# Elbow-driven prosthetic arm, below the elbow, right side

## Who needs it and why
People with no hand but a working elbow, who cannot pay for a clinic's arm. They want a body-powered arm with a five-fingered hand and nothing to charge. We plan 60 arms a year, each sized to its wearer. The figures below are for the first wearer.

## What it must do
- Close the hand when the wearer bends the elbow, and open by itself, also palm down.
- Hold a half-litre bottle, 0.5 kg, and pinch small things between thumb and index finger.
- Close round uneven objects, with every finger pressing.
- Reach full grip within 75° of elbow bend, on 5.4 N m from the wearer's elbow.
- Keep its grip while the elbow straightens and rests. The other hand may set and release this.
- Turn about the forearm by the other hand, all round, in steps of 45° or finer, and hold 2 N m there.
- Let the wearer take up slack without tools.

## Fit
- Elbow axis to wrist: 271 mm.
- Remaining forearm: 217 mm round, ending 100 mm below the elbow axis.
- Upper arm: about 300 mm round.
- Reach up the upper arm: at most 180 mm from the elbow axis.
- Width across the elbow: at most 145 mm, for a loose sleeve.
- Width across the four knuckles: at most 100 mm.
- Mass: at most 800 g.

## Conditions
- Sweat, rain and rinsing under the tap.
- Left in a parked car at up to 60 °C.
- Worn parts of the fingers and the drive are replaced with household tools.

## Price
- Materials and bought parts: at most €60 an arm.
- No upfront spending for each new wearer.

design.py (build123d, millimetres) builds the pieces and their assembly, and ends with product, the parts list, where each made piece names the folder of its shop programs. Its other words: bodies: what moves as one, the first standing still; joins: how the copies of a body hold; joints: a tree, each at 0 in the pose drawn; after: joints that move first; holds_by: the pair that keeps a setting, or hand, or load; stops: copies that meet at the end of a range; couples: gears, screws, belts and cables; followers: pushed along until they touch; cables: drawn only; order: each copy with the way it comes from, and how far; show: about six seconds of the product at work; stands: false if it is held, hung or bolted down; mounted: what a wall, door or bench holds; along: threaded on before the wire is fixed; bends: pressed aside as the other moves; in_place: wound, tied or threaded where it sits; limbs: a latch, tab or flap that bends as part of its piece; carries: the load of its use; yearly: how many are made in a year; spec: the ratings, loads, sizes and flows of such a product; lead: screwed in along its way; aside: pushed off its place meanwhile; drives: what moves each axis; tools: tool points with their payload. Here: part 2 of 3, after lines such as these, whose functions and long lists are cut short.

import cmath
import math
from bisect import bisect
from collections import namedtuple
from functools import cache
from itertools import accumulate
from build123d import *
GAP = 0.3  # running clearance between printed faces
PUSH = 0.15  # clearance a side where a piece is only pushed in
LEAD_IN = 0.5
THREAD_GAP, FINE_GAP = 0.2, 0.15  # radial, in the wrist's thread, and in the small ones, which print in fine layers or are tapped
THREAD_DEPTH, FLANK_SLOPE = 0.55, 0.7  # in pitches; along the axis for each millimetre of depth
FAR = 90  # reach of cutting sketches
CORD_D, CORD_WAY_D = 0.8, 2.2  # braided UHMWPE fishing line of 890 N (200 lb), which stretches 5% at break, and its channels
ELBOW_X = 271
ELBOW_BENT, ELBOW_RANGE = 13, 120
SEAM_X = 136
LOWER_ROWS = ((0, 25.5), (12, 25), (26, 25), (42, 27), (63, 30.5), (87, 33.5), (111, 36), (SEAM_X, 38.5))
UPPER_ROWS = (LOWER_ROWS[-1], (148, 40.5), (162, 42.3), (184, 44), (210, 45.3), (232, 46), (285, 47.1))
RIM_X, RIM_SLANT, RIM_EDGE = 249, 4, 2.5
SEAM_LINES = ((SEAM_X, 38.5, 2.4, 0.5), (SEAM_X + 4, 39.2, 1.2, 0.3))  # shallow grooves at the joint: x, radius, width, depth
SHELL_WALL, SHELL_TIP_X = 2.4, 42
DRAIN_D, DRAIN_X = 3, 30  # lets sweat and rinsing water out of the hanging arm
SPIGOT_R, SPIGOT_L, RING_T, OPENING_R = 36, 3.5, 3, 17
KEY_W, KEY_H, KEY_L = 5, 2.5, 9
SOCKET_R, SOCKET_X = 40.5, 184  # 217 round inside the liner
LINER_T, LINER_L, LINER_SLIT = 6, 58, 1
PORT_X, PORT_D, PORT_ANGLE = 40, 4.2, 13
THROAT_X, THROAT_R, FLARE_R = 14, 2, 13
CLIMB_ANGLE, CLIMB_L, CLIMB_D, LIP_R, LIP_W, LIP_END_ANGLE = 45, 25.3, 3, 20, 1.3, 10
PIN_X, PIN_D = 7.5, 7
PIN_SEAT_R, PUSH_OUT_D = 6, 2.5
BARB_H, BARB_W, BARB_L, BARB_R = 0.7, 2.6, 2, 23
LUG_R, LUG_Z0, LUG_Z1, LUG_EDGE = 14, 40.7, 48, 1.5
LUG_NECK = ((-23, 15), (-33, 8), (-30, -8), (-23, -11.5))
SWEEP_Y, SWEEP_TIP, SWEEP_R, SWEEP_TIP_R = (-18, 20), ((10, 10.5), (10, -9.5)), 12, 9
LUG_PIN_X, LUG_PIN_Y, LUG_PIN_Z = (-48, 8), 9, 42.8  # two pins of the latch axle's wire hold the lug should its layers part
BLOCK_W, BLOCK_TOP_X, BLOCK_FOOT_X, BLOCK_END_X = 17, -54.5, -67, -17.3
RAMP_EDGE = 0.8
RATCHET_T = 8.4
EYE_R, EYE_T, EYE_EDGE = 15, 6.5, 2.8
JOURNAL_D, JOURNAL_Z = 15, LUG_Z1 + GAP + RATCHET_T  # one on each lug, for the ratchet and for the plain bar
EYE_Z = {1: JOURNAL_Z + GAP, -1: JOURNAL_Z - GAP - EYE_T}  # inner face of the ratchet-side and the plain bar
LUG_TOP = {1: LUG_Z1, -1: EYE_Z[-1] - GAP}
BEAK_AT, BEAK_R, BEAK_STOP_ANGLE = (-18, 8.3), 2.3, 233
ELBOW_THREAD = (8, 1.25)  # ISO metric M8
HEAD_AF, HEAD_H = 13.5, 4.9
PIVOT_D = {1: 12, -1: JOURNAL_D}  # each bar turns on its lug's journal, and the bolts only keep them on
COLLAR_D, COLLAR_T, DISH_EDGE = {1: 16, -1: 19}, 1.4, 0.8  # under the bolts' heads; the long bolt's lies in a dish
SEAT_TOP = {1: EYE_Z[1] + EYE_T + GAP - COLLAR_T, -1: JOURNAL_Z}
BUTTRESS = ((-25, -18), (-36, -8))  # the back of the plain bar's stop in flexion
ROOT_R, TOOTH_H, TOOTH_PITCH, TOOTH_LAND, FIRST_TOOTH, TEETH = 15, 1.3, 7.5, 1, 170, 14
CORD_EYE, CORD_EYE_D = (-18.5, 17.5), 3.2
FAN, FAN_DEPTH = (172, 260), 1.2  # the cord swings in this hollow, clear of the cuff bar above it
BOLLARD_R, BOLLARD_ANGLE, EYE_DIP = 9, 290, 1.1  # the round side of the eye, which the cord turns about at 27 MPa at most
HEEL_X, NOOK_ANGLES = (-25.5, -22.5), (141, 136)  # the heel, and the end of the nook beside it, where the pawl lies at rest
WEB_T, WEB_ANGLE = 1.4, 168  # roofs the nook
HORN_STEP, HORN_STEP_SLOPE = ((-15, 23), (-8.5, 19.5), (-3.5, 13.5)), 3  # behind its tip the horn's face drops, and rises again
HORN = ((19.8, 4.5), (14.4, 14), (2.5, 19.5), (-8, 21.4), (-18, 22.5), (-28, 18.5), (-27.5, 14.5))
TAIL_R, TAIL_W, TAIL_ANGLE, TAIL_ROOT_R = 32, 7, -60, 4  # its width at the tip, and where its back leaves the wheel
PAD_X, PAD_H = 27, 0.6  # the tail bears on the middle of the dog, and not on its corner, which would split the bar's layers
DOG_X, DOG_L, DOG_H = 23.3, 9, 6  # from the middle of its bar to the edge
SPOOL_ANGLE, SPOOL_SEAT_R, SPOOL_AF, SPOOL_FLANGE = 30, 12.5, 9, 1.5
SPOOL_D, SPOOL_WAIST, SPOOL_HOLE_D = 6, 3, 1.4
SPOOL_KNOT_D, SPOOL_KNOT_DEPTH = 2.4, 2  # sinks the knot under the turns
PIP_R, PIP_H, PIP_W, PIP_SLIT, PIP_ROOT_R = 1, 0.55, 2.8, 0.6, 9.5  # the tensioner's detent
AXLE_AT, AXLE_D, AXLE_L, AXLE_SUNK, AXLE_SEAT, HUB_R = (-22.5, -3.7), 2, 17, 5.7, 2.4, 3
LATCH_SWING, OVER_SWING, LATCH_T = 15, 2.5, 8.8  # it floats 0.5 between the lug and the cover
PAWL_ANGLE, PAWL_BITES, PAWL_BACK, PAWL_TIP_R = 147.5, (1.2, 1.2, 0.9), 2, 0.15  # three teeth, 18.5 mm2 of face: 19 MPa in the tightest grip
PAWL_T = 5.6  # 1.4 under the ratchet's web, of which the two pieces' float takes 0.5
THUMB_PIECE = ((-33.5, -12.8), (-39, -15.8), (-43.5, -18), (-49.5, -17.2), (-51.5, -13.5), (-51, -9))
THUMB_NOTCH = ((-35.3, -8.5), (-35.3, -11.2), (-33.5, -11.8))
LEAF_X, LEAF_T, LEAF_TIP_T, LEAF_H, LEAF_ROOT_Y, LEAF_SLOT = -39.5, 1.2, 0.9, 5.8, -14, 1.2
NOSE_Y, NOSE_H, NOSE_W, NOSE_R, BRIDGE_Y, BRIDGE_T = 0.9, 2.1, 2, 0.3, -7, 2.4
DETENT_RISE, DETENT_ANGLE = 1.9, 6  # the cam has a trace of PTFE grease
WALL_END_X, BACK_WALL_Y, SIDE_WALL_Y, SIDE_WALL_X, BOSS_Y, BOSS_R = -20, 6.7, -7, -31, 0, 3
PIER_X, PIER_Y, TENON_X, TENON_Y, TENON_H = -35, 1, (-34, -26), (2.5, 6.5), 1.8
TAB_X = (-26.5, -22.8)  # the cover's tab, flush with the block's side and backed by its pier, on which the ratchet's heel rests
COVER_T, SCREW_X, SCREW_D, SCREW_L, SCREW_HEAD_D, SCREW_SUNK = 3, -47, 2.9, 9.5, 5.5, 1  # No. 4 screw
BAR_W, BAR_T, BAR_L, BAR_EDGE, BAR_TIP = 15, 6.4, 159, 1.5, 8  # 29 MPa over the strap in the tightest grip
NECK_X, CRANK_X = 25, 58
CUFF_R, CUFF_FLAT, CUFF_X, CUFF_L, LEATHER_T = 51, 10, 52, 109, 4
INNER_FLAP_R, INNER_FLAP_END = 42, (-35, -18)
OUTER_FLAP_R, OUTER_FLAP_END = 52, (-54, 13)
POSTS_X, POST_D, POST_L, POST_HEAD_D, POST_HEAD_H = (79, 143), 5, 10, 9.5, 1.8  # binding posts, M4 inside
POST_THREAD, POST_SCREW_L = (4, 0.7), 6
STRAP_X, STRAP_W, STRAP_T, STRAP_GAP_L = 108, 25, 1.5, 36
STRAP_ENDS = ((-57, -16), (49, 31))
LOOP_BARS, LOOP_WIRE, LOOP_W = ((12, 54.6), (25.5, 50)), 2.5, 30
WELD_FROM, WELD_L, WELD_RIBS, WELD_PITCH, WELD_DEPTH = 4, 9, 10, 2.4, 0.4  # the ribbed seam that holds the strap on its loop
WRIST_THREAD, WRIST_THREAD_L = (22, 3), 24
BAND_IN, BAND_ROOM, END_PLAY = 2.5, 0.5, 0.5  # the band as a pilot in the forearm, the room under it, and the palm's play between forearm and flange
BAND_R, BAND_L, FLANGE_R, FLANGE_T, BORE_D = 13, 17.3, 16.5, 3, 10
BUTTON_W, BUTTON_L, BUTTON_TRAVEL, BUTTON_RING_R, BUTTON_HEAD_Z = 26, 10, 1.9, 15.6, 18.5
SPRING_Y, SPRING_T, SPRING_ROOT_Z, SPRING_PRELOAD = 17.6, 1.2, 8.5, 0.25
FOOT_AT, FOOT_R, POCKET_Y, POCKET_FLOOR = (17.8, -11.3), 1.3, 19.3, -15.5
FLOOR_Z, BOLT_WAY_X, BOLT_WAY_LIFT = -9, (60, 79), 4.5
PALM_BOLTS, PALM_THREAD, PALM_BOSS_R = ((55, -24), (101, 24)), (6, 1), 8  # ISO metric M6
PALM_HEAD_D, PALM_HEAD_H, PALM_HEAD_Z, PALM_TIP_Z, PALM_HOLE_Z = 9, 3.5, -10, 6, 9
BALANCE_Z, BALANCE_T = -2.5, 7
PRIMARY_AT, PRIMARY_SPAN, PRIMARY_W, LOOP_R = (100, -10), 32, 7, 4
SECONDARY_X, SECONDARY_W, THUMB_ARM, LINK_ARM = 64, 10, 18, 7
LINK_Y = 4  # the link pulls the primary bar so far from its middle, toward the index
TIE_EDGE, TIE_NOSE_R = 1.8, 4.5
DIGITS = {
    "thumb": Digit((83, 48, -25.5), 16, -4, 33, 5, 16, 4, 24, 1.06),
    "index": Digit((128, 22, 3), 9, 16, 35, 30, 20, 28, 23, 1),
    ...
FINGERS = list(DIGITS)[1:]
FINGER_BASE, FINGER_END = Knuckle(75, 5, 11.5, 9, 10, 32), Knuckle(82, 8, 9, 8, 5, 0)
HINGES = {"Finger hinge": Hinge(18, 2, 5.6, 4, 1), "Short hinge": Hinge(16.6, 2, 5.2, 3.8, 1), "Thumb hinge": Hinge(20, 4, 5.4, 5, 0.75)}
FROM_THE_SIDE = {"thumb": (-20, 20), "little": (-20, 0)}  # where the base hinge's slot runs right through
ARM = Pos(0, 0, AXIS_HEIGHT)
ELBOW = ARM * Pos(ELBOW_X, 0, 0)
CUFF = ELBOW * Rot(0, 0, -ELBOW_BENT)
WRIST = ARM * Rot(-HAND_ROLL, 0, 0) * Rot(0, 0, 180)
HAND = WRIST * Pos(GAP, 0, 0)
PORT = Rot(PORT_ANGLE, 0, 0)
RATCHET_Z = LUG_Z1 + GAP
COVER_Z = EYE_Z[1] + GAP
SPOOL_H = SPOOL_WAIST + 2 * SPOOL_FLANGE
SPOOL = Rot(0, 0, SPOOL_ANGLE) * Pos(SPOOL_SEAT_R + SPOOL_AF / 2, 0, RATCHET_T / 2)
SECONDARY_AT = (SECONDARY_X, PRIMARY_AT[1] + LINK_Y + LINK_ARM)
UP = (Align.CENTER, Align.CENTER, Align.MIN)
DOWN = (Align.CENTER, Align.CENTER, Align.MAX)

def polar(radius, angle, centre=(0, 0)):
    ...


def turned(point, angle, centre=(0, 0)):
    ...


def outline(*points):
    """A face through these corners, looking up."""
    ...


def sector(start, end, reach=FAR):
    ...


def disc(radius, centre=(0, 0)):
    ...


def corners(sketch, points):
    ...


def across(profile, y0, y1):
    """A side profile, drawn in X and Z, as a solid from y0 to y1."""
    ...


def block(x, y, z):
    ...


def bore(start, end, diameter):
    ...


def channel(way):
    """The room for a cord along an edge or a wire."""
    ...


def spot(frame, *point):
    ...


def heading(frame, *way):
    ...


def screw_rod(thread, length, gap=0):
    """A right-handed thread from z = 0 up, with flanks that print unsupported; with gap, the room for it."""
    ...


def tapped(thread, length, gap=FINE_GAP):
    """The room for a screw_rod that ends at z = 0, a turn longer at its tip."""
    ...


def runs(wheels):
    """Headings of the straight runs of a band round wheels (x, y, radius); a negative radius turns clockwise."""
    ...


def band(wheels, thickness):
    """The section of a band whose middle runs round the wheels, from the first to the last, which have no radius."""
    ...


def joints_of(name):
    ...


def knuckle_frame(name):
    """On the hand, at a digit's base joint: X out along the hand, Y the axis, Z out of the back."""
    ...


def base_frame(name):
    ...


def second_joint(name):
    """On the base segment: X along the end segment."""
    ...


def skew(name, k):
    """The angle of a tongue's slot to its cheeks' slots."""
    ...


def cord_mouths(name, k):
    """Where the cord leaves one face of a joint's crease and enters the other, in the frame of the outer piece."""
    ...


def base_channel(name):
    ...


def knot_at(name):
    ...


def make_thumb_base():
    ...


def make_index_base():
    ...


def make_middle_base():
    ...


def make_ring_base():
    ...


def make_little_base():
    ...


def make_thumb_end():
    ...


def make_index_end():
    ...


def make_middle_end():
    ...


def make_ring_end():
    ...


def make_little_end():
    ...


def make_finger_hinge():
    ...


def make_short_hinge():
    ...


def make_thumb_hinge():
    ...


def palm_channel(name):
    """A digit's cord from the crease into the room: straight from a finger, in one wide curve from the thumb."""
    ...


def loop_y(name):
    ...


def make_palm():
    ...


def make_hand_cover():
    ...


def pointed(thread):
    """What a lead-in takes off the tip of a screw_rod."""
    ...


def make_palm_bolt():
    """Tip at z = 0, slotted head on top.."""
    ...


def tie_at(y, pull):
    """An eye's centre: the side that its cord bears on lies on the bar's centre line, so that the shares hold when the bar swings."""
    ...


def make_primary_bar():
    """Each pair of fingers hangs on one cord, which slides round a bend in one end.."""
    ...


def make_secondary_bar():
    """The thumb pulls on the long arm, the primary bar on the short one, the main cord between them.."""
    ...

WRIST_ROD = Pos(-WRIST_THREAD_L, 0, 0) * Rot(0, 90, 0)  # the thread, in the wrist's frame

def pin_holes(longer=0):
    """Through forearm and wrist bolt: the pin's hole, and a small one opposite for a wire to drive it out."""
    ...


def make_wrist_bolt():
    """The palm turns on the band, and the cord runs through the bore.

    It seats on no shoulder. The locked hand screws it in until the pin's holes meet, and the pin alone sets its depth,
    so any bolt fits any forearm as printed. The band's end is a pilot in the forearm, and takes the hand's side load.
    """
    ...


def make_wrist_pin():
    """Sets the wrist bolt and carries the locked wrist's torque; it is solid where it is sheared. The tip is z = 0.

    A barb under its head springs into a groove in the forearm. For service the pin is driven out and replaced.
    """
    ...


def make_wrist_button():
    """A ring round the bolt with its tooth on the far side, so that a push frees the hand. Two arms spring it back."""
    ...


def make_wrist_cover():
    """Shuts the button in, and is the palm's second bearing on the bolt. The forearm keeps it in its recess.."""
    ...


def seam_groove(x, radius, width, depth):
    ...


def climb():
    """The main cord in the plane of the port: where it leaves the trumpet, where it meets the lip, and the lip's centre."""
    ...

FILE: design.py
def make_lower_forearm():
    end = SEAM_X + SPIGOT_L
    lining = [(x, r - SHELL_WALL) for x, r in LOWER_ROWS if SHELL_TIP_X + 30 < x < SEAM_X]
    knee, floor = (SHELL_TIP_X + 27, 29), (SEAM_X - RING_T, LOWER_ROWS[-1][1] - SHELL_WALL - GAP)
    with BuildPart() as part:
        with BuildSketch():
            with BuildLine():
                Spline(*LOWER_ROWS)
                Polyline(LOWER_ROWS[-1], (SEAM_X, SPIGOT_R), (end - LEAD_IN, SPIGOT_R), (end, SPIGOT_R - LEAD_IN), (end, OPENING_R), (floor[0], OPENING_R), floor)
                Spline(floor, *lining[::-1], knee)
                Polyline(knee, (SHELL_TIP_X, 0), (0, 0), LOWER_ROWS[0])
            make_face()
        revolve(axis=Axis.X)
        add(seam_groove(*SEAM_LINES[0]), mode=Mode.SUBTRACT)
        add(key(PUSH), mode=Mode.SUBTRACT)
        add(bore((SHELL_TIP_X + 1, 0, 1), (DRAIN_X, 0, -LOWER_ROWS[0][1] - DRAIN_D), DRAIN_D), mode=Mode.SUBTRACT)
        # The wrist thread lies deeper by its flanks' play, so that the flanks hold the bolt outward where the pin's holes meet
        add(Pos(FLANK_SLOPE * THREAD_GAP, 0, 0) * ARM.inverse() * WRIST * WRIST_ROD * tapped(WRIST_THREAD, WRIST_THREAD_L + 1, THREAD_GAP), mode=Mode.SUBTRACT)
        # The seat of the bolt's pilot, and the groove for the pin's barb
        with BuildSketch():
            seat, deep, mouth = BAND_R + PUSH, BAND_IN + BAND_ROOM, WRIST_THREAD[0] / 2 + GAP
            lead = (deep + WRIST_THREAD[1], mouth - WRIST_THREAD[1])
            Polygon((0, 0), (0, seat + GAP), (GAP, seat), (deep, seat), (deep, mouth), lead, (lead[0], 0), align=None)
        revolve(axis=Axis.X, mode=Mode.SUBTRACT)
        add(PORT * bore((PIN_X, 0, BARB_R - BARB_L), (PIN_X, 0, BARB_R + GAP), PIN_D + 2 * (BARB_H + PUSH)), mode=Mode.SUBTRACT)
        # The cord's way from the wrist bolt up to the port, and over the lip
        foot, _, lip = climb()
        x, z = polar((CLIMB_D - CORD_D) / 2, CLIMB_ANGLE + 90, foot)
        port = (PORT_X, 0, z + (PORT_X - x) * math.tan(math.radians(CLIMB_ANGLE)))
        rear = polar(LIP_R, 90 + LIP_END_ANGLE, lip)[0]
        groove = outline((PORT_X, port[2] - CLIMB_D / 2), (rear, lip[1]), (rear, FAR), (PORT_X, FAR)) - disc(LIP_R, lip)
        for cut in (bore((x, 0, z), port, CLIMB_D), bore(Vector(port) - (0, 0, GAP), (PORT_X, 0, FAR), PORT_D), *across(groove, -LIP_W / 2, LIP_W / 2), *pin_holes()):
            add(PORT * cut, mode=Mode.SUBTRACT)
    return part.part


def key(grow):
    """Clocks the two halves of the forearm."""
    face = SEAM_X + SPIGOT_L
    return block((face - KEY_H - grow, face + 1), (OPENING_R + 1 - 10 * grow, OPENING_R + 1 + KEY_L + grow), (-KEY_W / 2 - grow, KEY_W / 2 + grow))


def beak_stop():
    """The ends of the slanted face that a cuff bar's beak meets when the arm is straight."""
    x, y = polar(BEAK_R, BEAK_STOP_ANGLE, BEAK_AT)
    slope = math.tan(math.radians(BEAK_STOP_ANGLE - 90))
    return (BLOCK_END_X, y + slope * (BLOCK_END_X - x)), (x + (BLOCK_W / 2 - y) / slope, BLOCK_W / 2)


def pawl():
    """The latch's pawl when it is off: from its throat over its teeth to the top and the foot of its back."""
    tips, engaged = ROOT_R + TOOTH_H, []
    for k, bite in enumerate(PAWL_BITES):
        face, ramp = PAWL_ANGLE + k * TOOTH_PITCH, TOOTH_PITCH - 2 * TOOTH_LAND
        heel = face + TOOTH_LAND + ramp * (1 - bite / TOOTH_H) - GAP
        engaged += [polar(tips + (PUSH if k else PAWL_BACK), face), polar(tips - bite, face), polar(tips - bite, heel), polar(tips + PUSH, face + TOOTH_LAND + ramp - GAP)]
    return [*(turned(point, LATCH_SWING, AXLE_AT) for point in engaged[::-1]), polar(HUB_R, 140, AXLE_AT)]


def behind_pawl(y):
    (x1, y1), (x0, y0) = pawl()[-2:]
    return (x0 + (x1 - x0) * (y - y0) / (y1 - y0), y)


def lug(side):
    """On the elbow axis, eased on the side of the wearer's arm; the bolt's thread runs through it and its journal."""
    inner = Plane.XY.offset(side * LUG_Z0)
    with BuildPart() as part:
        with BuildSketch(inner):
            with BuildLine():
                rim = CenterArc((0, 0), LUG_R, -96, 184)
                Polyline(rim @ 1, *LUG_NECK, rim @ 0)
            make_face()
        extrude(amount=LUG_TOP[side] - LUG_Z0, dir=(0, 0, side))
        chamfer(part.edges().group_by(Axis.Z)[0 if side > 0 else -1], LUG_EDGE)
        with BuildSketch(inner):
            Circle(JOURNAL_D / 2)
        extrude(amount=side * (JOURNAL_Z - LUG_Z0))
        chamfer(part.edges().sort_by(Axis.Z)[-1 if side > 0 else 0], LEAD_IN)
        if side > 0:  # the journal runs on through the ratchet bar's eye
            with BuildSketch(inner):
                Circle(PIVOT_D[side] / 2)
            extrude(amount=SEAT_TOP[side] - LUG_Z0)
            chamfer(part.edges().sort_by(Axis.Z)[-1], GAP)
    return part.part


def block_ramp(side, top, shift):
    """The block in front of a lug, with the edges of its ramp broken."""
    foot, crest = (BLOCK_FOOT_X + shift - 3, side * LUG_Z0), (BLOCK_TOP_X + shift, side * top)
    with BuildPart() as part:
        add(across(outline(foot, crest, (BLOCK_END_X, side * top), (BLOCK_END_X, side * LUG_Z0)), -BLOCK_W / 2, BLOCK_W / 2))
        chamfer(part.edges().filter_by(lambda e: foot[0] + 1 < e.center().X < crest[0] - 1), RAMP_EDGE)
    return part.part


def buttress(top):
    """Meets the flank of the plain bar's eye, face to face, when the unworn arm is folded right up.."""
    root, neck = Vector(polar(EYE_R, -72)), Vector(NECK_X + 1, -BAR_W / 2)
    flank = [turned(tuple(point), -ELBOW_RANGE) for point in ((root + neck) / 2, neck)]
    return Solid.extrude(Pos(0, 0, -top) * outline(*flank, *BUTTRESS), (0, 0, top - LUG_Z0 + 2))


def beyond_rim():
    """All that lies past the socket's slanted rim, but for its sweep up into the ratchet's lug."""
    left, start, stop, right = ((RIM_X - ELBOW_X + y * math.tan(math.radians(RIM_SLANT)), y) for y in (-FAR, *SWEEP_Y, FAR))
    with BuildPart() as part:
        with BuildSketch():
            add(outline(left, (FAR, -FAR), (FAR, FAR), right))
        extrude(amount=-FAR)
        with BuildSketch() as plan:
            add(outline(left, (FAR, -FAR), (FAR, FAR), right, stop, *SWEEP_TIP, start))
            fillet(corners(plan, [start, stop]), SWEEP_R)
            fillet(corners(plan, SWEEP_TIP), SWEEP_TIP_R)
        extrude(amount=FAR)
    return part.part


def make_upper_forearm():
    half, elbow, ring = BLOCK_W / 2, Pos(ELBOW_X, 0, 0), SEAM_X + SPIGOT_L
    bottom, plain_top = (ring + RING_T, OPENING_R), EYE_Z[-1] + EYE_T - 2
    with BuildPart() as socket:
        with BuildSketch():
            with BuildLine():
                Spline(bottom, (ring + 12, 33), (SOCKET_X, SOCKET_R), tangents=((0.3, 1), (1, 0)))
                Polyline((SOCKET_X, SOCKET_R), (UPPER_ROWS[-1][0], SOCKET_R), (UPPER_ROWS[-1][0], 0), (SEAM_X, 0), (SEAM_X, OPENING_R), bottom)
            make_face()
        revolve(axis=Axis.X)
    with BuildPart() as part:
        with BuildSketch():
            with BuildLine():
                Spline(*UPPER_ROWS)
                Polyline(UPPER_ROWS[-1], (UPPER_ROWS[-1][0], 0), (ring, 0), (ring, SPIGOT_R + PUSH), (SEAM_X, SPIGOT_R + PUSH), UPPER_ROWS[0])
            make_face()
        revolve(axis=Axis.X)
        # The socket has a domed end, and its rim is rounded inside and out
        add(socket.part, mode=Mode.SUBTRACT)
        add(elbow * beyond_rim(), mode=Mode.SUBTRACT)
        walls = part.faces().filter_by(lambda f: f.bounding_box().min.X <= SOCKET_X and f.bounding_box().max.X > RIM_X)
        fillet(walls.edges().filter_by(lambda e: e.bounding_box().min.X > SOCKET_X + LINER_L), RIM_EDGE)
        add([seam_groove(*line) for line in SEAM_LINES], mode=Mode.SUBTRACT)
        add(key(0))
        add(elbow * buttress(plain_top))
        # A lug on each side, behind a block with a ramp: the high one houses the latch, the low one stops the plain bar
        for side, top, shift in ((1, COVER_Z + COVER_T, 0), (-1, plain_top, 22)):
            add(elbow * lug(side))
            add(elbow * block_ramp(side, top, shift))
            low, high = beak_stop()
            add(elbow * Solid.extrude(Pos(0, 0, side * LUG_TOP[side]) * outline(low, (low[0] + 1, low[1]), (low[0] + 1, 2 * half), (high[0], 2 * half), high), (0, 0, side * 20)), mode=Mode.SUBTRACT)
            add(elbow * elbow_bolt_frame(side) * tapped(ELBOW_THREAD, SEAT_TOP[side] - LUG_Z0 + 1), mode=Mode.SUBTRACT)
        # The latch's recess, round the screw's boss and a pier that stops the pawl when it is off
        with BuildSketch(Plane((ELBOW_X, 0, LUG_Z1))):
            boss = ((BLOCK_TOP_X, -BLOCK_W), (BLOCK_TOP_X, BOSS_Y), (SCREW_X + BOSS_R, BOSS_Y), (SCREW_X + BOSS_R, BACK_WALL_Y))
            corner = behind_pawl(BACK_WALL_Y - 1)
            pier = ((PIER_X, BACK_WALL_Y), (PIER_X, PIER_Y), behind_pawl(PIER_Y), corner, (corner[0], BLOCK_W))
            side_wall = ((WALL_END_X, -BLOCK_W), (WALL_END_X, SIDE_WALL_Y), (SIDE_WALL_X, SIDE_WALL_Y), (SIDE_WALL_X, -BLOCK_W))
            add(outline(*boss, *pier, (-LUG_R, BLOCK_W), (-LUG_R, -BLOCK_W), *side_wall))
            add(disc(BOSS_R - 0.1, (SCREW_X, 0)), mode=Mode.SUBTRACT)
        extrude(amount=20, mode=Mode.SUBTRACT)
        with BuildSketch(Plane((ELBOW_X, 0, COVER_Z))):
            add(outline((BLOCK_TOP_X, -BLOCK_W), (-LUG_R, -BLOCK_W), (-LUG_R, BLOCK_W), (BLOCK_TOP_X, BLOCK_W)))
        extrude(amount=20, mode=Mode.SUBTRACT)
        add(elbow * Pos(0, 0, COVER_Z) * tenon(0))
        add(elbow * block((TAB_X[0] - PUSH, BLOCK_END_X), (BACK_WALL_Y - PUSH, BLOCK_W), (LUG_Z1, COVER_Z)), mode=Mode.SUBTRACT)
        with Locations((ELBOW_X + SCREW_X, 0, COVER_Z)):
            Cylinder(0.4 * SCREW_D, SCREW_L, align=DOWN, mode=Mode.SUBTRACT)
        with Locations((ELBOW_X + AXLE_AT[0], AXLE_AT[1], LUG_Z1)):
            Cylinder((AXLE_D + PUSH) / 2, AXLE_SUNK, align=DOWN, mode=Mode.SUBTRACT)
        add([elbow * bore((LUG_PIN_X[0], y, LUG_PIN_Z), (LUG_R + 1, y, LUG_PIN_Z), AXLE_D + PUSH) for y in (LUG_PIN_Y, -LUG_PIN_Y)], mode=Mode.SUBTRACT)
        add(bore((SOCKET_X, 0, 0), (ELBOW_X, 0, 0), 2 * SOCKET_R - GAP), mode=Mode.SUBTRACT)
    return part.part


def tenon(grow):
    """Locates the latch cover, and takes the thrust of axle and beak off its screw."""
    return block((TENON_X[0] - grow, TENON_X[1] + grow), (TENON_Y[0] - grow, TENON_Y[1] + grow), (-1, TENON_H + 2 * grow))


def make_lug_pin():
    """Roughened, and glued into the ratchet's lug across its layers."""
    with BuildPart() as part:
        Cylinder(AXLE_D / 2, LUG_PIN_X[1] - LUG_PIN_X[0], align=UP)
    return part.part


def make_socket_liner():
    """Self-adhesive foam.."""
    with BuildPart() as part:
        with BuildSketch(Plane.YZ):
            add((disc(SOCKET_R) - disc(SOCKET_R - LINER_T)) & sector(LINER_SLIT / 2, 360 - LINER_SLIT / 2))
        extrude(amount=LINER_L)
    return part.part


# ---------------------------------------------------------------- elbow


def elbow_bolt_frame(side):
    """The bolt's tip, flush with the inside of its lug."""
    return Rot(90 - 90 * side, 0, 0) * Pos(0, 0, LUG_Z0)


def elbow_bolt(side):
    """Seats on the journal, so that bar and ratchet stay free; a drop of threadlocker for plastics keeps it tight. Tip at z = 0."""
    seat, under = SEAT_TOP[side] - LUG_Z0, EYE_Z[side] + EYE_T + GAP - LUG_Z0
    with BuildPart() as head:
        with BuildSketch(Plane.XY.offset(under)):
            RegularPolygon(HEAD_AF / 2, 6, major_radius=False, rotation=35)
        extrude(amount=HEAD_H)
        with BuildSketch(Plane.XZ) as crown:
            Rectangle(HEAD_AF * 0.58, under + HEAD_H, align=(Align.MIN, Align.MIN))
            fillet(crown.vertices().group_by(Axis.X)[-1].sort_by(Axis.Y)[-1], 2.8)
        revolve(axis=Axis.Z, mode=Mode.INTERSECT)
    with BuildPart() as part:
        add(screw_rod(ELBOW_THREAD, seat))
        add(pointed(ELBOW_THREAD), mode=Mode.SUBTRACT)
        with Locations((0, 0, seat)):
            Cylinder(COLLAR_D[side] / 2, COLLAR_T, align=UP)
        add(head.part)
    return part.part


def make_long_elbow_bolt():
    return elbow_bolt(1)


def make_short_elbow_bolt():
    return elbow_bolt(-1)


def pip(grow):
    """On the floor of the tensioner's pocket; grown, the dimple for it."""
    return Solid.make_cone(PIP_R + grow, PIP_R - PIP_H + grow, PIP_H + grow, Plane((0, 0, -SPOOL_H / 2 - PUSH)))


def bollard():
    return polar(BOLLARD_R + CORD_D / 2, BOLLARD_ANGLE, CORD_EYE)


def ratchet_way():
    """The cord's channel: round the side of the eye, and on to the tensioner's waist."""
    bend, level = BOLLARD_R + CORD_WAY_D / 2 - 0.1, RATCHET_T - FAN_DEPTH - EYE_DIP
    heading_out = math.degrees(runs([(*bollard(), -bend), (SPOOL.position.X, SPOOL.position.Y, SPOOL_D / 2 + CORD_D / 2)])[0])
    start, middle, leave = (Vector(*polar(bend, angle, bollard()), level) for angle in (BOLLARD_ANGLE - 180, BOLLARD_ANGLE - 200, heading_out + 90))
    end, out = SPOOL.position + polar(SPOOL_D / 2 + CORD_D / 2, heading_out - 90), Vector(polar(1, heading_out))
    return Wire([Edge.make_three_point_arc(start, middle, leave), Edge.make_spline([leave, end], [out, out])])


def make_ratchet():
    """The cuff bar's dog pushes its tail, its horn draws the cord, and the latch can hold its teeth."""
    tooth = ((ROOT_R, TOOTH_LAND - TOOTH_PITCH), (ROOT_R + TOOTH_H, -TOOTH_LAND), (ROOT_R + TOOTH_H, 0), (ROOT_R, 0))
    teeth = [polar(r, FIRST_TOOTH + k * TOOTH_PITCH + angle) for k in range(TEETH) for r, angle in tooth]
    pad = ((TAIL_R, 0), (PAD_X, 0), (PAD_X - 2 * PAD_H, -PAD_H), (ROOT_R, -PAD_H))
    tail = [turned(p, -ELBOW_BENT) for p in (polar(ROOT_R - PUSH, TAIL_ANGLE), (TAIL_R - 2, -TAIL_W), *pad)]
    heel = [(x, BLOCK_W / 2) for x in HEEL_X]
    nook = (polar(math.hypot(*heel[1]), NOOK_ANGLES[0]), polar(ROOT_R - 1, NOOK_ANGLES[1]))
    with BuildPart() as part:
        with BuildSketch() as plan:
            Circle(ROOT_R)
            with BuildLine():
                Polyline(HORN[-1], *heel)
                RadiusArc(heel[1], nook[0], math.hypot(*heel[1]))
                Polyline(*nook, polar(ROOT_R - 1, FIRST_TOOTH - TOOTH_PITCH), *teeth, (0, 0), *tail, HORN[0], HORN[1])
                Spline(*HORN[1:-1])
                RadiusArc(HORN[-2], HORN[-1], -2.6)
            make_face()
            fillet(corners(plan, [*tail[1:3], nook[0]]), 1)
            fillet(corners(plan, tail[-1:]), TAIL_ROOT_R)
        extrude(amount=RATCHET_T)
        with BuildSketch(Plane.XY.offset(RATCHET_T - WEB_T)):
            add(outline((0, 0), *(polar(math.hypot(*heel[1]) + 1, angle) for angle in (NOOK_ANGLES[1], NOOK_ANGLES[0] + 10)), heel[1], polar(ROOT_R - GAP, WEB_ANGLE)))
        extrude(amount=WEB_T)
        # The cord winds onto the bollard, which keeps it off the teeth however far the ratchet turns
        with BuildSketch(Plane.XY.offset(RATCHET_T - FAN_DEPTH)):
            add(Pos(*CORD_EYE) * sector(*FAN) - disc(BOLLARD_R, bollard()))
        extrude(amount=FAN_DEPTH, mode=Mode.SUBTRACT)
        with BuildSketch(Plane.XY.offset(RATCHET_T).rotated((0, -HORN_STEP_SLOPE, 0))):
            with BuildLine():
                step = ThreePointArc(*HORN_STEP)
                Polyline(step @ 1, (1, HORN_STEP[-1][1]), (1, HORN_STEP[0][1]), step @ 0)
            make_face()
        extrude(amount=1, mode=Mode.SUBTRACT)
        with Locations((0, 0, RATCHET_T)):
            CounterSinkHole(JOURNAL_D / 2 + GAP, JOURNAL_D / 2 + GAP + LEAD_IN, counter_sink_angle=90)
        with Locations((*CORD_EYE, RATCHET_T)):
            Hole(CORD_EYE_D / 2, RATCHET_T / 2)
        add(channel(ratchet_way()), mode=Mode.SUBTRACT)
        # The tensioner's pocket. Two slits make a spring of its floor, with a pip that clicks into the tensioner
        wide, high, root = SPOOL_AF / 2 + PUSH, SPOOL_H / 2 + PUSH, PIP_ROOT_R - SPOOL_SEAT_R - SPOOL_AF / 2
        add(SPOOL * block((-SPOOL_AF / 2, FAR), (-wide, wide), (-high, high)), mode=Mode.SUBTRACT)
        add(SPOOL * block((root, 0), (-PIP_W / 2 - PIP_SLIT, PIP_W / 2 + PIP_SLIT), (-high, PIP_SLIT - high)), mode=Mode.SUBTRACT)
        for y in (PIP_W / 2, -PIP_W / 2 - PIP_SLIT):
            add(SPOOL * block((root, FAR), (y, y + PIP_SLIT), (-RATCHET_T, -high)), mode=Mode.SUBTRACT)
        add(SPOOL * pip(0))
    return part.part


def make_tensioner():
    """A spool with square flanges, which the cord draws into its pocket. It comes out sideways with its cord, and goes back in four ways.

    The cord is knotted in the cross hole's counterbore, and three turns or more take the pull off the knot..
    """
    with BuildPart() as part:
        with BuildSketch():
            RectangleRounded(SPOOL_AF, SPOOL_AF, 2 * LEAD_IN)
        extrude(amount=SPOOL_H / 2, both=True)
        chamfer(part.faces().filter_by(Axis.Z).edges(), GAP)
        with BuildSketch(Plane.XZ):
            with Locations((SPOOL_D / 2, 0)):
                RectangleRounded(SPOOL_AF, SPOOL_WAIST, LEAD_IN, align=(Align.MIN, Align.CENTER))
        revolve(axis=Axis.Z, mode=Mode.SUBTRACT)
        Cylinder(SPOOL_HOLE_D / 2, FAR, rotation=(0, 90, 0), mode=Mode.SUBTRACT)
        add(bore((SPOOL_D / 2 - SPOOL_KNOT_DEPTH, 0, 0), (SPOOL_AF, 0, 0), SPOOL_KNOT_D), mode=Mode.SUBTRACT)
        add([Rot(angle, 0, 0) * pip(PUSH) for angle in (0, 180)], mode=Mode.SUBTRACT)
    return part.part


def make_latch():
    """Pawl, thumb piece and spring in one. The spring's nose lies on one side or the other of a peak, off or on."""
    front, arm_x, nose = LEAF_X - NOSE_H - 0.2, LEAF_X + LEAF_T + LEAF_SLOT, (LEAF_X - NOSE_H, NOSE_Y)
    with BuildPart() as part:
        with BuildSketch() as plan:
            with BuildLine():
                Spline(*THUMB_PIECE)
                Polyline(
                    THUMB_PIECE[-1], (SCREW_X + 2, THUMB_PIECE[-1][1]), (front - LEAD_IN, BRIDGE_Y), (arm_x, BRIDGE_Y), (arm_x + 4, -2.5), *pawl()[::-1],
                    polar(HUB_R, -15, AXLE_AT), polar(HUB_R, -95, AXLE_AT), (SIDE_WALL_X - 1.5, SIDE_WALL_Y + GAP), *THUMB_NOTCH, THUMB_PIECE[0],
                )
            make_face()
            fillet(corners(plan, pawl()[-4:-2]), PAWL_TIP_R)
            fillet(corners(plan, pawl()[-2:-1]), LEAD_IN)
            with Locations(turned((SCREW_X, 0), LATCH_SWING, AXLE_AT)):  # clears the screw's boss when the latch is on
                Circle(BOSS_R + LEAD_IN, mode=Mode.SUBTRACT)
            with Locations(AXLE_AT):
                Circle(HUB_R)
                Circle((AXLE_D + GAP) / 2, mode=Mode.SUBTRACT)
        extrude(amount=LATCH_T)
        # The pawl passes under the ratchet's web
        add(block((PIER_X, 0), (AXLE_AT[1] + HUB_R + GAP, FAR), (PAWL_T, FAR)), mode=Mode.SUBTRACT)
        # The leaf stands in a tunnel, whose roof ties the thumb piece to the arm
        with BuildSketch():
            add(outline((front, 0), (front, LEAF_ROOT_Y), (LEAF_X + LEAF_T, LEAF_ROOT_Y), (arm_x, LEAF_ROOT_Y + 1.5), (arm_x, 0)))
        extrude(amount=LATCH_T - BRIDGE_T, mode=Mode.SUBTRACT)
        with BuildSketch() as leaf:
            low, high = NOSE_Y - NOSE_W / 2, NOSE_Y + NOSE_W / 2
            add(outline((LEAF_X, LEAF_ROOT_Y), (LEAF_X, low), nose, (LEAF_X, high), (LEAF_X + LEAF_TIP_T, high), (LEAF_X + LEAF_T, LEAF_ROOT_Y)))
            fillet(corners(leaf, [nose]), NOSE_R)
        extrude(amount=LEAF_H)
    return part.part


def make_latch_axle():
    with BuildPart() as part:
        Cylinder(AXLE_D / 2, AXLE_L, align=UP)
    return part.part


def detent(rise, angle):
    """A point of the cam: the spring's nose is lifted so far when the latch has swung so far."""
    return turned((LEAF_X - NOSE_H + NOSE_R / 3 + rise, NOSE_Y), -angle, AXLE_AT)

def make_latch_cover():
    half, front = BLOCK_W / 2, BLOCK_TOP_X + PUSH
    with BuildPart() as part:
        with BuildSketch():
            add(outline((front, -half), (BLOCK_END_X - LEAD_IN, -half), (BLOCK_END_X, 2 - half), *beak_stop(), (front, half)))
        extrude(amount=COVER_T)
        add(tenon(0.1), mode=Mode.SUBTRACT)
        add(block(TAB_X, (BACK_WALL_Y, half), (-RATCHET_T, 0)))
        chamfer(part.edges().filter_by(Axis.X).group_by(Axis.Z)[-1].filter_by(lambda e: e.length > 10), LEAD_IN)
        with Locations((SCREW_X, 0, COVER_T)):
            CounterBoreHole((SCREW_D + GAP) / 2, SCREW_HEAD_D / 2 + LEAD_IN, SCREW_SUNK)
        with Locations(AXLE_AT):
            Cylinder((AXLE_D + GAP) / 2, AXLE_SEAT, align=UP, mode=Mode.SUBTRACT)
        # Fine lines on top: over the axle's seat, and across the edge by the beak's stop
        with BuildSketch(Plane.XY.offset(COVER_T)):
            x, y, far = AXLE_AT[0] - 3.5, AXLE_AT[1] - 0.3, half + 1
            add(outline((x, -far), (x, y), (x + 6, y), (x + 6, y - LEAD_IN), (x + LEAD_IN, y - LEAD_IN), (x + LEAD_IN, -far)))
            add(outline((x, far), (x, half - 2.5), (x + LEAD_IN, half - 2.5), (x + LEAD_IN, far)))
        extrude(amount=-0.4, mode=Mode.SUBTRACT)
        with BuildSketch():
            cam = [detent(0, 0), detent(DETENT_RISE, DETENT_ANGLE), detent(0, LATCH_SWING + OVER_SWING)]
            back = SCREW_X + BOSS_R + GAP
            add(outline((back, BOSS_Y), (cam[0][0], BOSS_Y), *cam, (back, cam[-1][1])))
        extrude(amount=-RATCHET_T)
    return part.part


def make_latch_screw():
    """Pan-head tapping screw with a cross recess."""
    with BuildPart() as part:
        Cylinder(SCREW_HEAD_D / 2, 2.4, align=UP)
        fillet(part.edges().sort_by(Axis.Z)[-1], 1.2)
        with BuildSketch(Plane.XZ):
            Polygon((0, 0), (0, -SCREW_L), (0.3, -SCREW_L), (SCREW_D / 2, 2.3 - SCREW_L), (SCREW_D / 2, 0), align=None)
        revolve(axis=Axis.Z)
        with BuildSketch(Plane.XY.offset(2.4)):
            Rectangle(3, 0.7, rotation=20)
            Rectangle(0.7, 3, rotation=20)
        extrude(amount=-1.4, mode=Mode.SUBTRACT)
    return part.part


# ---------------------------------------------------------------- cuff


def cuff_bar(side):
    """An eye with a beak, a crank, and a straight part that bridges the strap between two posts.

    The beak stops the unworn arm from folding backward; worn, the wearer's own elbow takes that load.
    """
    half, under, over = BAR_W / 2, EYE_Z[side], EYE_Z[side] + EYE_T
    inner, outer, strap = CUFF_R, CUFF_R + BAR_T, CUFF_R + STRAP_T + GAP
    level = Plane.XY.offset(side * under)
    with BuildPart() as eye:
        with BuildSketch(level):
            Circle(EYE_R)
            Polygon(polar(EYE_R, -72), (NECK_X + 1, -half), (NECK_X + 1, half), polar(EYE_R, 72), align=None)
        extrude(amount=side * EYE_T)
        fillet(eye.edges().group_by(Axis.Z)[-1 if side > 0 else 0].filter_by(lambda e: e.center().X < NECK_X), EYE_EDGE)
    with BuildPart() as beak:
        with BuildSketch(level):
            with BuildLine():
                tip = CenterArc(BEAK_AT, BEAK_R, 125, 125)
                Line(tip @ 1, tip @ 1 + (tip % 1) * 12)
                Line(tip @ 1 + (tip % 1) * 12, (0, EYE_R - 1.5))
                TangentArc(tip @ 0, (0, EYE_R - 1.5), tangent=-(tip % 0))
            make_face()
        extrude(amount=side * (EYE_T - GAP))
        fillet(beak.edges().group_by(Axis.Z)[-1 if side > 0 else 0].sort_by(Axis.X)[:3].filter_by(lambda e: e.center().X < -5), 2)
    with BuildPart() as part:
        underside = [(NECK_X - 4, under), (DOG_X + DOG_L, under), (CUFF_X - 1, inner), (BAR_L, inner)]
        back = [(BAR_L, outer - 2.5), (BAR_L - BAR_TIP, outer), (CRANK_X, outer), (NECK_X + 1, over), (NECK_X - 4, over)]
        add(across(outline(*((x, side * z) for x, z in underside + back)), -half, half))
        middles = [Vector((a[0] + b[0]) / 2, y, side * (a[1] + b[1]) / 2) for a, b in zip(back, back[1:]) for y in (half, -half)]
        chamfer([part.edges().sort_by_distance(middle)[0] for middle in middles], BAR_EDGE)
        add([eye.part, beak.part])
        with Locations((STRAP_X, 0, 0)):
            Box(STRAP_GAP_L, FAR, 2 * strap, mode=Mode.SUBTRACT)
        with Locations(*((x, 0, 0) for x in POSTS_X)):
            Cylinder(POST_D / 2 + PUSH, 2 * FAR, mode=Mode.SUBTRACT)
        pivot = PIVOT_D[side] / 2 + GAP
        with Locations(Rot(90 + 90 * side, 0, 0) * Pos(0, 0, -under)):
            CounterSinkHole(pivot, pivot + GAP, counter_sink_angle=90)
        if side > 0:  # the dish round the bolt's head, and the dog that pushes the ratchet in flexion and leaves it in extension
            with Locations((0, 0, over)):
                Cone(COLLAR_D[side] / 2 + GAP, COLLAR_D[side] / 2 + GAP + DISH_EDGE, COLLAR_T, align=DOWN, mode=Mode.SUBTRACT)
            add(across(outline((DOG_X, under + 1), (DOG_X, under - DOG_H), (DOG_X + DOG_L, under - DOG_H), (DOG_X + 3 * DOG_L, under - 2), (DOG_X + 3 * DOG_L, under + 1)), 0, half))
    return part.part


def make_ratchet_bar():
    return cuff_bar(1)


def make_plain_bar():
    return cuff_bar(-1)


def cuff_wheels(lift):
    """The three curves of the cuff, lift outside the leather's outer face: outer flap, back, inner flap."""
    half = CUFF_FLAT / 2
    return (-half, OUTER_FLAP_R - CUFF_R, OUTER_FLAP_R + lift), (half, 0, CUFF_R + lift), (-half, CUFF_R - INNER_FLAP_R, INNER_FLAP_R + lift)


CUFF_PATH = [(*OUTER_FLAP_END, 0), *cuff_wheels(-LEATHER_T / 2), (*INNER_FLAP_END, 0)]


def make_cuff():
    """Leather, rough side out, with its ends overlapping."""
    with BuildPart() as part:
        with BuildSketch(Plane.YZ.offset(CUFF_X)):
            add(band(CUFF_PATH, LEATHER_T))
        extrude(amount=CUFF_L)
        with Locations(*((x, 0, 0) for x in POSTS_X)):
            Cylinder(POST_D / 2 + PUSH, 2 * FAR, mode=Mode.SUBTRACT)
    return part.part


def make_strap():
    """Welded round one side of its loop, it passes under both bars, through the loop, and back onto itself."""
    first, second, eye = STRAP_T / 2 + 0.02, 1.5 * STRAP_T + 0.06, (LOOP_WIRE + STRAP_T) / 2 + 0.05
    outer_flap, back, inner_flap = cuff_wheels(first)
    outer_again, back_again, inner_again = ((y, z, -r) for y, z, r in cuff_wheels(second))
    over_bar = [(side * (BAR_W / 2 - BAR_EDGE), CUFF_R + BAR_T - BAR_EDGE, -BAR_EDGE - first) for side in (-1, 1)]
    path = [(*STRAP_ENDS[0], 0), outer_again, (*OUTER_FLAP_END, -LEATHER_T / 2 - second), inner_again, *over_bar, (*LOOP_BARS[0], -eye),
            inner_flap, (*OUTER_FLAP_END, LEATHER_T / 2 + first), outer_flap, back, (*LOOP_BARS[1], -eye), back_again, (*STRAP_ENDS[1], 0)]
    with BuildPart() as part:
        with BuildSketch(Plane.YZ.offset(-STRAP_W / 2)):
            add(band(path, STRAP_T))
        extrude(amount=STRAP_W, dir=(1, 0, 0))
        slope = math.degrees(runs(path)[-2])
        with BuildSketch(Pos(0, *LOOP_BARS[1]) * Rot(slope, 0, 0) * Pos(0, WELD_FROM + WELD_L / 2, eye + STRAP_T / 2)):
            with GridLocations(WELD_PITCH, 0, WELD_RIBS, 1):
                Rectangle(WELD_PITCH / 2, WELD_L)
        extrude(amount=WELD_DEPTH, both=True, mode=Mode.SUBTRACT)
    return part.part


def make_strap_loop():
    with BuildPart() as part:
        with BuildSketch(mode=Mode.PRIVATE) as middle:
            RectangleRounded(LOOP_W, math.dist(*LOOP_BARS), 2.4)
        with BuildSketch(Plane.XZ):
            with Locations((LOOP_W / 2, 0)):
                Circle(LOOP_WIRE / 2)
        sweep(path=middle.wire())
    return part.part


def make_binding_post():
    """The barrel points up from z = 0, the head lies below."""
    with BuildPart() as part:
        Cylinder(POST_HEAD_D / 2, POST_HEAD_H, align=DOWN)
        fillet(part.edges().sort_by(Axis.Z)[0], 1.4)
        Cylinder(POST_D / 2, POST_L, align=UP)
        with Locations((0, 0, POST_L)):
            Hole(POST_THREAD[0] / 2, POST_L - 1)
    return part.part


def make_post_screw():
    with BuildPart() as part:
        Cylinder(POST_HEAD_D / 2, POST_HEAD_H, align=UP)
        fillet(part.edges().sort_by(Axis.Z)[-1], 1.4)
        Cylinder(POST_THREAD[0] / 2, POST_SCREW_L, align=DOWN)
        with Locations((0, 0, POST_HEAD_H)):
            Box(POST_HEAD_D, 1.1, 1, align=DOWN, mode=Mode.SUBTRACT)
    return part.part


# ---------------------------------------------------------------- places

BASE = {name: HAND * base_frame(name) for name in DIGITS}
END = {name: BASE[name] * second_joint(name) for name in DIGITS}
KNUCKLE = {name: HAND * knuckle_frame(name) for name in DIGITS}
SLOT = {name: KNUCKLE[name] * Rot(0, -joints_of(name)[0].slot, 0) for name in DIGITS}
# A hinge is drawn flat, as it is cut, halfway between the slots that twist it
HINGE_AT = {name: [frame[name] * Rot(0, -skew(name, k) / 2, 0) for k, frame in enumerate((SLOT, END))] for name in DIGITS}
PRIMARY, SECONDARY = (HAND * Pos(*at, BALANCE_Z) for at in (PRIMARY_AT, SECONDARY_AT))
RATCHET = ELBOW * Pos(0, 0, RATCHET_Z)
LUG_PINS = [ELBOW * Pos(LUG_PIN_X[0], y, LUG_PIN_Z) * Rot(0, 90, 0) for y in (LUG_PIN_Y, -LUG_PIN_Y)]
PALM_BOLT_TIPS = [HAND * Pos(x, y, PALM_TIP_Z) * Rot(180, 0, 0) for x, y in PALM_BOLTS]
POSTS = [CUFF * Rot(90 - 90 * side, 0, 0) * Pos(x, 0, CUFF_R - LEATHER_T) for side in (1, -1) for x in POSTS_X]
LOOP_TILT = math.degrees(math.atan2(LOOP_BARS[1][1] - LOOP_BARS[0][1], LOOP_BARS[1][0] - LOOP_BARS[0][0]))
LOOP = CUFF * Pos(STRAP_X, *((a + b) / 2 for a, b in zip(*LOOP_BARS))) * Rot(LOOP_TILT, 0, 0)

if __name__ == "__main__":
    short_hinge, finger_hinge, thumb_hinge = make_short_hinge(), make_finger_hinge(), make_thumb_hinge()
    palm_bolt, lug_pin, post, post_screw = make_palm_bolt(), make_lug_pin(), make_binding_post(), make_post_screw()
    assembly = Compound(children=[
        CUFF * make_cuff(),  # Cuff-1
        CUFF * make_ratchet_bar(),  # Ratchet bar-1
        CUFF * make_plain_bar(),  # Plain bar-1
        *[place * post for place in POSTS],  # Binding post
        *[place * Pos(0, 0, LEATHER_T + BAR_T) * Rot(0, 0, 50 * k - 10) * post_screw for k, place in enumerate(POSTS)],  # Post screw
        CUFF * Pos(STRAP_X, 0, 0) * make_strap(),  # Strap-1
        LOOP * make_strap_loop(),  # Strap loop-1
        ARM * make_upper_forearm(),  # Upper forearm-1
        ARM * make_lower_forearm(),  # Lower forearm-1
        ARM * Pos(SOCKET_X, 0, 0) * make_socket_liner(),  # Socket liner-1
        ELBOW * elbow_bolt_frame(1) * make_long_elbow_bolt(),  # Long elbow bolt-1
        ELBOW * elbow_bolt_frame(-1) * make_short_elbow_bolt(),  # Short elbow bolt-1
        RATCHET * make_ratchet(),  # Ratchet-1
        RATCHET * SPOOL * make_tensioner(),  # Tensioner-1
        RATCHET * make_latch(),  # Latch-1
        ELBOW * Pos(*AXLE_AT, LUG_Z1 - AXLE_SUNK) * make_latch_axle(),  # Latch axle-1
        *[place * lug_pin for place in LUG_PINS],  # Lug pin
        ELBOW * Pos(0, 0, COVER_Z) * make_latch_cover(),  # Latch cover-1
        ELBOW * Pos(SCREW_X, 0, COVER_Z + COVER_T - SCREW_SUNK) * make_latch_screw(),  # Latch screw-1
        WRIST * make_wrist_bolt(),  # Wrist bolt-1
        ARM * PORT * Pos(PIN_X, 0, PIN_SEAT_R) * make_wrist_pin(),  # Wrist pin-1
        HAND * make_wrist_button(),  # Wrist button-1
        HAND * make_wrist_cover(),  # Wrist cover-1
        HAND * make_palm(),  # Palm-1
        HAND * make_hand_cover(),  # Hand cover-1
        *[place * palm_bolt for place in PALM_BOLT_TIPS],  # Palm bolt
        PRIMARY * make_primary_bar(),  # Primary bar-1
        SECONDARY * make_secondary_bar(),  # Secondary bar-1
        BASE["thumb"] * make_thumb_base(),  # Thumb base-1
        BASE["index"] * make_index_base(),  # Index base-1
        BASE["middle"] * make_middle_base(),  # Middle base-1
        BASE["ring"] * make_ring_base(),  # Ring base-1
        BASE["little"] * make_little_base(),  # Little base-1
        END["thumb"] * make_thumb_end(),  # Thumb end-1
        END["index"] * make_index_end(),  # Index end-1
        END["middle"] * make_middle_end(),  # Middle end-1
        END["ring"] * make_ring_end(),  # Ring end-1
        END["little"] * make_little_end(),  # Little end-1
        *[place * finger_hinge for place in (*(HINGE_AT[name][0] for name in FINGERS), *(HINGE_AT[name][1] for name in FINGERS[:3]))],  # Finger hinge
        HINGE_AT["little"][1] * short_hinge,  # Short hinge-1
        HINGE_AT["thumb"][0] * thumb_hinge,  # Thumb hinge-1
        HINGE_AT["thumb"][1] * thumb_hinge,  # Thumb hinge-2
    ])

# ---------------------------------------------------------------- product

SKIN = "#f3d3ab plastic"
PULL = ELBOW_RANGE - ELBOW_BENT  # degrees through which the elbow turns the ratchet
WORN_PULL = 7 * TOOTH_PITCH  # the tooth of the tightest grip, at 65 degrees of bend
OVERRUN, CLICK = 2, 9  # the pawl goes in or out so far past a tooth; the latch's angle while a tooth passes
# Degrees of each digit's two joints with the hand shut and empty: thumb and index balance pad to pad, the middle finger lies on the palm, the rest on their stops
FIST = {"thumb": (18, 8), "index": (29, 9), "middle": (FINGER_BASE.close, 77), **dict.fromkeys(FINGERS[2:], (FINGER_BASE.close, FINGER_END.close))}
BASE_HINGE = {"thumb": "Thumb hinge-1", **{name: f"Finger hinge-{k}" for k, name in enumerate(FINGERS, 1)}}
END_HINGE = {"thumb": "Thumb hinge-2", **{name: f"Finger hinge-{k}" for k, name in enumerate(FINGERS[:3], 5)}, "little": "Short hinge-1"}
PRINTED = [
    "Upper forearm", "Lower forearm", "Ratchet bar", "Plain bar", "Long elbow bolt", "Short elbow bolt", "Ratchet", "Tensioner", "Latch cover",
    "Wrist bolt", "Wrist pin", "Wrist button", "Wrist cover", "Palm", "Hand cover", "Palm bolt", "Primary bar", "Secondary bar",
    *(f"{name.title()} {segment}" for name in DIGITS for segment in ("base", "end")),
]


def made(name, material, finish):
    return {"folder": name.lower().replace(" ", "_"), "material": material, "finish": finish}


def take_up(name):
    """The cord that a digit gives as it closes to its FIST angles: at each joint, it spans a closing crease."""
    total = 0
    for k, (joint, angle) in enumerate(zip(joints_of(name), FIST[name])):
        total += 2 * cord_mouths(name, k)[0].length * (math.sin(math.radians(joint.close / 2)) - math.sin(math.radians((joint.close - angle) / 2)))
    return total


def segment(name, which):
    return f"{name.title()} {which}-1"


def passing(body, frame, point, way):
    return [body, spot(frame, *point), heading(frame, *way)]


def following(body, frame, way, *shares):
    return [passing(body, frame, way @ share, way % share) for share in shares]


def tendon(name):
    """A digit's cord, from its knot back into the room in the palm."""
    way = base_channel(name)
    return [
        *(passing(f"{name} end", END[name], point, (-1, 0, 0)) for point in (knot_at(name), cord_mouths(name, 1)[1] + (0.5, 0, 0))),
        *following(f"{name} base", BASE[name], Edge.make_line(way @ 1, way @ 0), 0.03, 0.97),
        *following("hand", HAND, palm_channel(name), *((0.1, 0.4, 0.7, 1) if name == "thumb" else (0.15, 0.75))),
    ]


def backward(points):
    return [[body, point, -way] for body, point, way in points[::-1]]


def finger_loop(first, second):
    """From one fingertip round the bend in the primary bar to its neighbour."""
    centre = (0, (loop_y(first) + loop_y(second)) / 2 - PRIMARY_AT[1])
    bend = [passing("primary bar", PRIMARY, (*polar(LOOP_R, angle, centre), 0), (*polar(1, angle + 90), 0)) for angle in (90, 180, 270)]
    return tendon(first) + bend + backward(tendon(second))


def tie(bar, y, pull):
    """A cord's end on a balance bar: from its knot at the edge, over the bar and down through the eye."""
    frame, edge = {"primary bar": (PRIMARY, PRIMARY_W), "secondary bar": (SECONDARY, SECONDARY_W / 2)}[bar]
    x = tie_at(y, pull)[0]
    return [
        passing(bar, frame, (pull * (edge + 2 * CORD_D), y, 0), (-pull, 0, 0)),
        passing(bar, frame, (pull * (edge - GAP), y, BALANCE_T / 2 + CORD_D), (-pull, 0, 0)),
        *(passing(bar, frame, (x + pull * GAP, y, z), (0, 0, -1)) for z in (BALANCE_T / 2 - TIE_EDGE, -BALANCE_T / 2)),
    ]


def main_cord():
    """From the secondary bar through the wrist bolt and the port, bare along the forearm, and through the ratchet's eye."""
    port, (foot, top, lip) = ARM * PORT, climb()
    x, z = polar(LIP_R + CORD_D / 2, 90 + LIP_END_ANGLE, lip)
    start, eye = spot(port, x, 0, z), spot(RATCHET, *CORD_EYE, RATCHET_T + CORD_D / 2)
    x, radius = LOWER_ROWS[-3]  # here it lies lightly on the forearm's belly
    belly = spot(ARM, x, 0, 0)
    belly += (start + (eye - start) * ((x - start.X) / (eye.X - start.X)) - belly).normalized() * (radius + CORD_D)
    run, slope = (eye - belly).normalized(), polar(1, CLIMB_ANGLE)
    return [
        *backward(tie("secondary bar", 0, -1)),
        passing("forearm", port, (THROAT_X, 0, THROAT_R - CORD_D / 2), (1, 0, 0)),
        *(passing("forearm", port, (x, 0, z), (slope[0], 0, slope[1])) for x, z in (foot, top)),
        ["forearm", start, (belly - start).normalized()],
        ["forearm", belly, run],
        ["ratchet", eye - run * CORD_EYE_D / 2, run],
        *following("ratchet", RATCHET, ratchet_way(), 0.15, 0.55, 1),
    ]


def digit_joints(name):
    places = (("knuckle", "hand", f"{name} base", BASE, BASE_HINGE), ("middle", f"{name} base", f"{name} end", END, END_HINGE))
    return [
        {"name": f"{name} {label}", "type": "hinge", "on": on, "moves": moves, "at": frames[name].position, "axis": heading(frames[name], 0, 1, 0),
         "range": [-joint.back, joint.close], "flexes": hinges[name]}
        for joint, (label, on, moves, frames, hinges) in zip(joints_of(name), places)
    ]


def digit_steps(name):
    base_hinge = {"put": [BASE_HINGE[name]], "from": heading(BASE[name], 0, 1, 0), "travel": 25}
    return [
        {"put": [segment(name, "base")]},
        {"put": [segment(name, "end")], "from": heading(END[name], 1, 0, 0), "travel": 25},
        {"put": [END_HINGE[name]], "from": heading(END[name], 0, 1, 0), "travel": 25},
        *([] if name in FROM_THE_SIDE else [base_hinge]),
    ]


def button_spring(side):
    ys = sorted(side * y for y in (BUTTON_RING_R + GAP, POCKET_Y))
    return {"name": BUTTON_SPRINGS[side], "of": "Wrist button-1", "box": [[0, ys[0], POCKET_FLOOR], [BUTTON_L + 1, ys[1], SPRING_ROOT_Z - 0.1]],
            "at": spot(HAND, BUTTON_L / 2, side * (SPRING_Y + SPRING_T / 2), SPRING_ROOT_Z), "axis": heading(HAND, -side, 0, 0), "range": [0, 8]}


BACK, OUTWARD = heading(HAND, 0, 0, 1), heading(HAND, 1, 0, 0)
LIFT = heading(KNUCKLE["index"], 0, 0, 1)
BUTTON_SPRINGS = {1: "thumb-side button spring", -1: "far button spring"}
PRESSED = BACK * -BUTTON_TRAVEL
HELD_DOWN = {"Wrist button-1": PRESSED, **{name: PRESSED + heading(HAND, 0, side, 0) * -(BUTTON_TRAVEL + 2 * SPRING_PRELOAD) for side, name in BUTTON_SPRINGS.items()}}
BOLT_OUT = BOLT_WAY_X[0] - BAND_L - FLANGE_T - 0.5
# The primary bar's eye moves 19 and the secondary bar's 15. Fully shut, a finger takes 22 to 26.
PAIRS = [(take_up(first) + take_up(second)) / 2 for first, second in (FINGERS[:2], FINGERS[2:])]
TRAVEL = {"primary bar": sum(PAIRS) / 2 + (PAIRS[0] - PAIRS[1]) * LINK_Y / PRIMARY_SPAN}
TRAVEL["secondary bar"] = (THUMB_ARM * TRAVEL["primary bar"] + LINK_ARM * take_up("thumb")) / (THUMB_ARM + LINK_ARM)
PULLED_BY = {name: "primary bar" if name in FINGERS else "secondary bar" for name in DIGITS}

product = {
    "name": "3D-printed body-powered prosthetic arm",
    "yearly": 60,
    "pieces": {
        **{name: made(name, "PETG", SKIN) for name in PRINTED},
        "Latch": made("Latch", "PETG", "black plastic"),
        **{name: made(name, "rubber", "#ecd2b0 rubber") for name in HINGES},
        "Cuff": {**made("Cuff", "leather", "#cfae8c leather"), "inside": "#8a4f33 leather"},
        "Socket liner": made("Socket liner", "foam", "#d9c3a5 foam"),
        "Latch axle": made("Latch axle", "stainless spring steel 301", "stainless steel"),
        "Lug pin": made("Lug pin", "stainless spring steel 301", "stainless steel"),
        "Latch screw": {"bought": "TAPPING 2.9x9.5", "finish": "zinc steel"},
        "Binding post": {"bought": "binding post 5 x 10, M4 inside, antique brass", "material": "brass", "finish": "#4a4030 paint", "grams": 1.7,
                         "threads": [{"male": False, "d": POST_THREAD[0], "pitch": POST_THREAD[1], "from": [0, 0, POST_L], "to": [0, 0, 1]}]},
        "Post screw": {"bought": "slotted binding screw M4 x 6, antique brass", "material": "brass", "finish": "#857440 paint", "grams": 1.5,
                       "threads": [{"male": True, "d": POST_THREAD[0], "pitch": POST_THREAD[1], "from": [0, 0, 0], "to": [0, 0, -POST_SCREW_L]}]},
        "Strap": {"bought": "hook-and-loop strap 25 x 500", "material": "fabric", "finish": "black fabric", "grams": 9},
        "Strap loop": {"bought": "rectangular wire loop for 25 strap, nickel-plated", "material": "steel", "finish": "chrome", "grams": 3},
    },
    "bodies": {
        "cuff": ["Cuff-1", "Ratchet bar-1", "Plain bar-1", "Strap-1", "Strap loop-1"],
        "forearm": ["Upper forearm-1", "Lower forearm-1", "Socket liner-1", "Long elbow bolt-1", "Short elbow bolt-1",
                    "Lug pin-1", "Lug pin-2", "Latch axle-1", "Latch cover-1", "Latch screw-1", "Wrist bolt-1", "Wrist pin-1"],
        "ratchet": ["Ratchet-1", "Tensioner-1"],
        "latch": ["Latch-1"],
        "hand": ["Palm-1", "Hand cover-1", "Palm bolt-1", "Palm bolt-2", "Wrist cover-1", *BASE_HINGE.values()],
        "wrist button": ["Wrist button-1"],
        "primary bar": ["Primary bar-1"],
        "secondary bar": ["Secondary bar-1"],
        **{f"{name} base": [segment(name, "base")] for name in DIGITS},
        **{f"{name} end": [segment(name, "end"), END_HINGE[name]] for name in DIGITS},
    },
    "joins": [
        ["Lower forearm-1", "Upper forearm-1", "glue"],  # epoxy
        ["Socket liner-1", "Upper forearm-1", "glue"],
        ["Lug pin-1", "Upper forearm-1", "glue"],  # epoxy
        ["Lug pin-2", "Upper forearm-1", "glue"],
        ["Wrist pin-1", "Lower forearm-1", "snap"],
        ["Tensioner-1", "Ratchet-1", "snap"],
        ["Strap-1", "Cuff-1", "tie"],  # drawn tight round the cuff and shut by its own hooks, not knotted
        ["Strap loop-1", "Strap-1", "linked"],
        *([BASE_HINGE[name], piece, "press"] for name in DIGITS for piece in ("Palm-1", segment(name, "base"))),
        *([END_HINGE[name], segment(name, which), "press"] for name in DIGITS for which in ("base", "end")),
    ],
    "joints": [
        {"name": "elbow", "type": "hinge", "on": "cuff", "moves": "forearm", "at": ELBOW.position, "axis": [0, 0, 1], "range": [-ELBOW_BENT, PULL],
         "holds_by": "hand"},  # the wearer's own elbow moves and holds it
        {"name": "ratchet", "type": "hinge", "on": "forearm", "moves": "ratchet", "at": RATCHET.position, "axis": [0, 0, -1], "range": [0, PULL]},
        {"name": "latch", "type": "hinge", "on": "forearm", "moves": "latch", "at": spot(RATCHET, *AXLE_AT, 0), "axis": [0, 0, -1], "range": [0, LATCH_SWING],
         "holds_by": ["Latch-1", "Latch cover-1"]},
        {"name": "wrist", "type": "hinge", "on": "forearm", "moves": "hand", "at": ARM.position, "axis": [1, 0, 0],
         "after": {"wrist button": BUTTON_TRAVEL}, "holds_by": ["Wrist button-1", "Wrist bolt-1"]},  # turns all round, locks every 30 degrees
        {"name": "wrist button", "type": "slide", "on": "hand", "moves": "wrist button", "at": HAND.position, "axis": -BACK, "range": [0, BUTTON_TRAVEL]},
        *({"name": bar, "type": "slide", "on": "hand", "moves": bar, "at": place.position, "axis": -OUTWARD, "range": [0, TRAVEL[bar]]}
          for bar, place in (("primary bar", PRIMARY), ("secondary bar", SECONDARY))),
        *(joint for name in DIGITS for joint in digit_joints(name)),
    ],
    "stops": [
        {"joint": "elbow", "at": -ELBOW_BENT, "between": ["Ratchet bar-1", "Latch cover-1"]},
        {"joint": "elbow", "at": PULL, "between": ["Plain bar-1", "Upper forearm-1"]},
        {"joint": "ratchet", "at": 0, "between": ["Ratchet-1", "Latch cover-1"]},
        {"joint": "latch", "at": 0, "between": ["Latch-1", "Upper forearm-1"]},
        {"joint": "latch", "at": LATCH_SWING, "between": ["Latch-1", "Ratchet-1"]},
        *({"joint": "wrist button", "at": end, "between": ["Wrist button-1", "Wrist bolt-1"]} for end in (0, BUTTON_TRAVEL)),
    ],
    "drives": [],  # no motor: the wearer's elbow works it
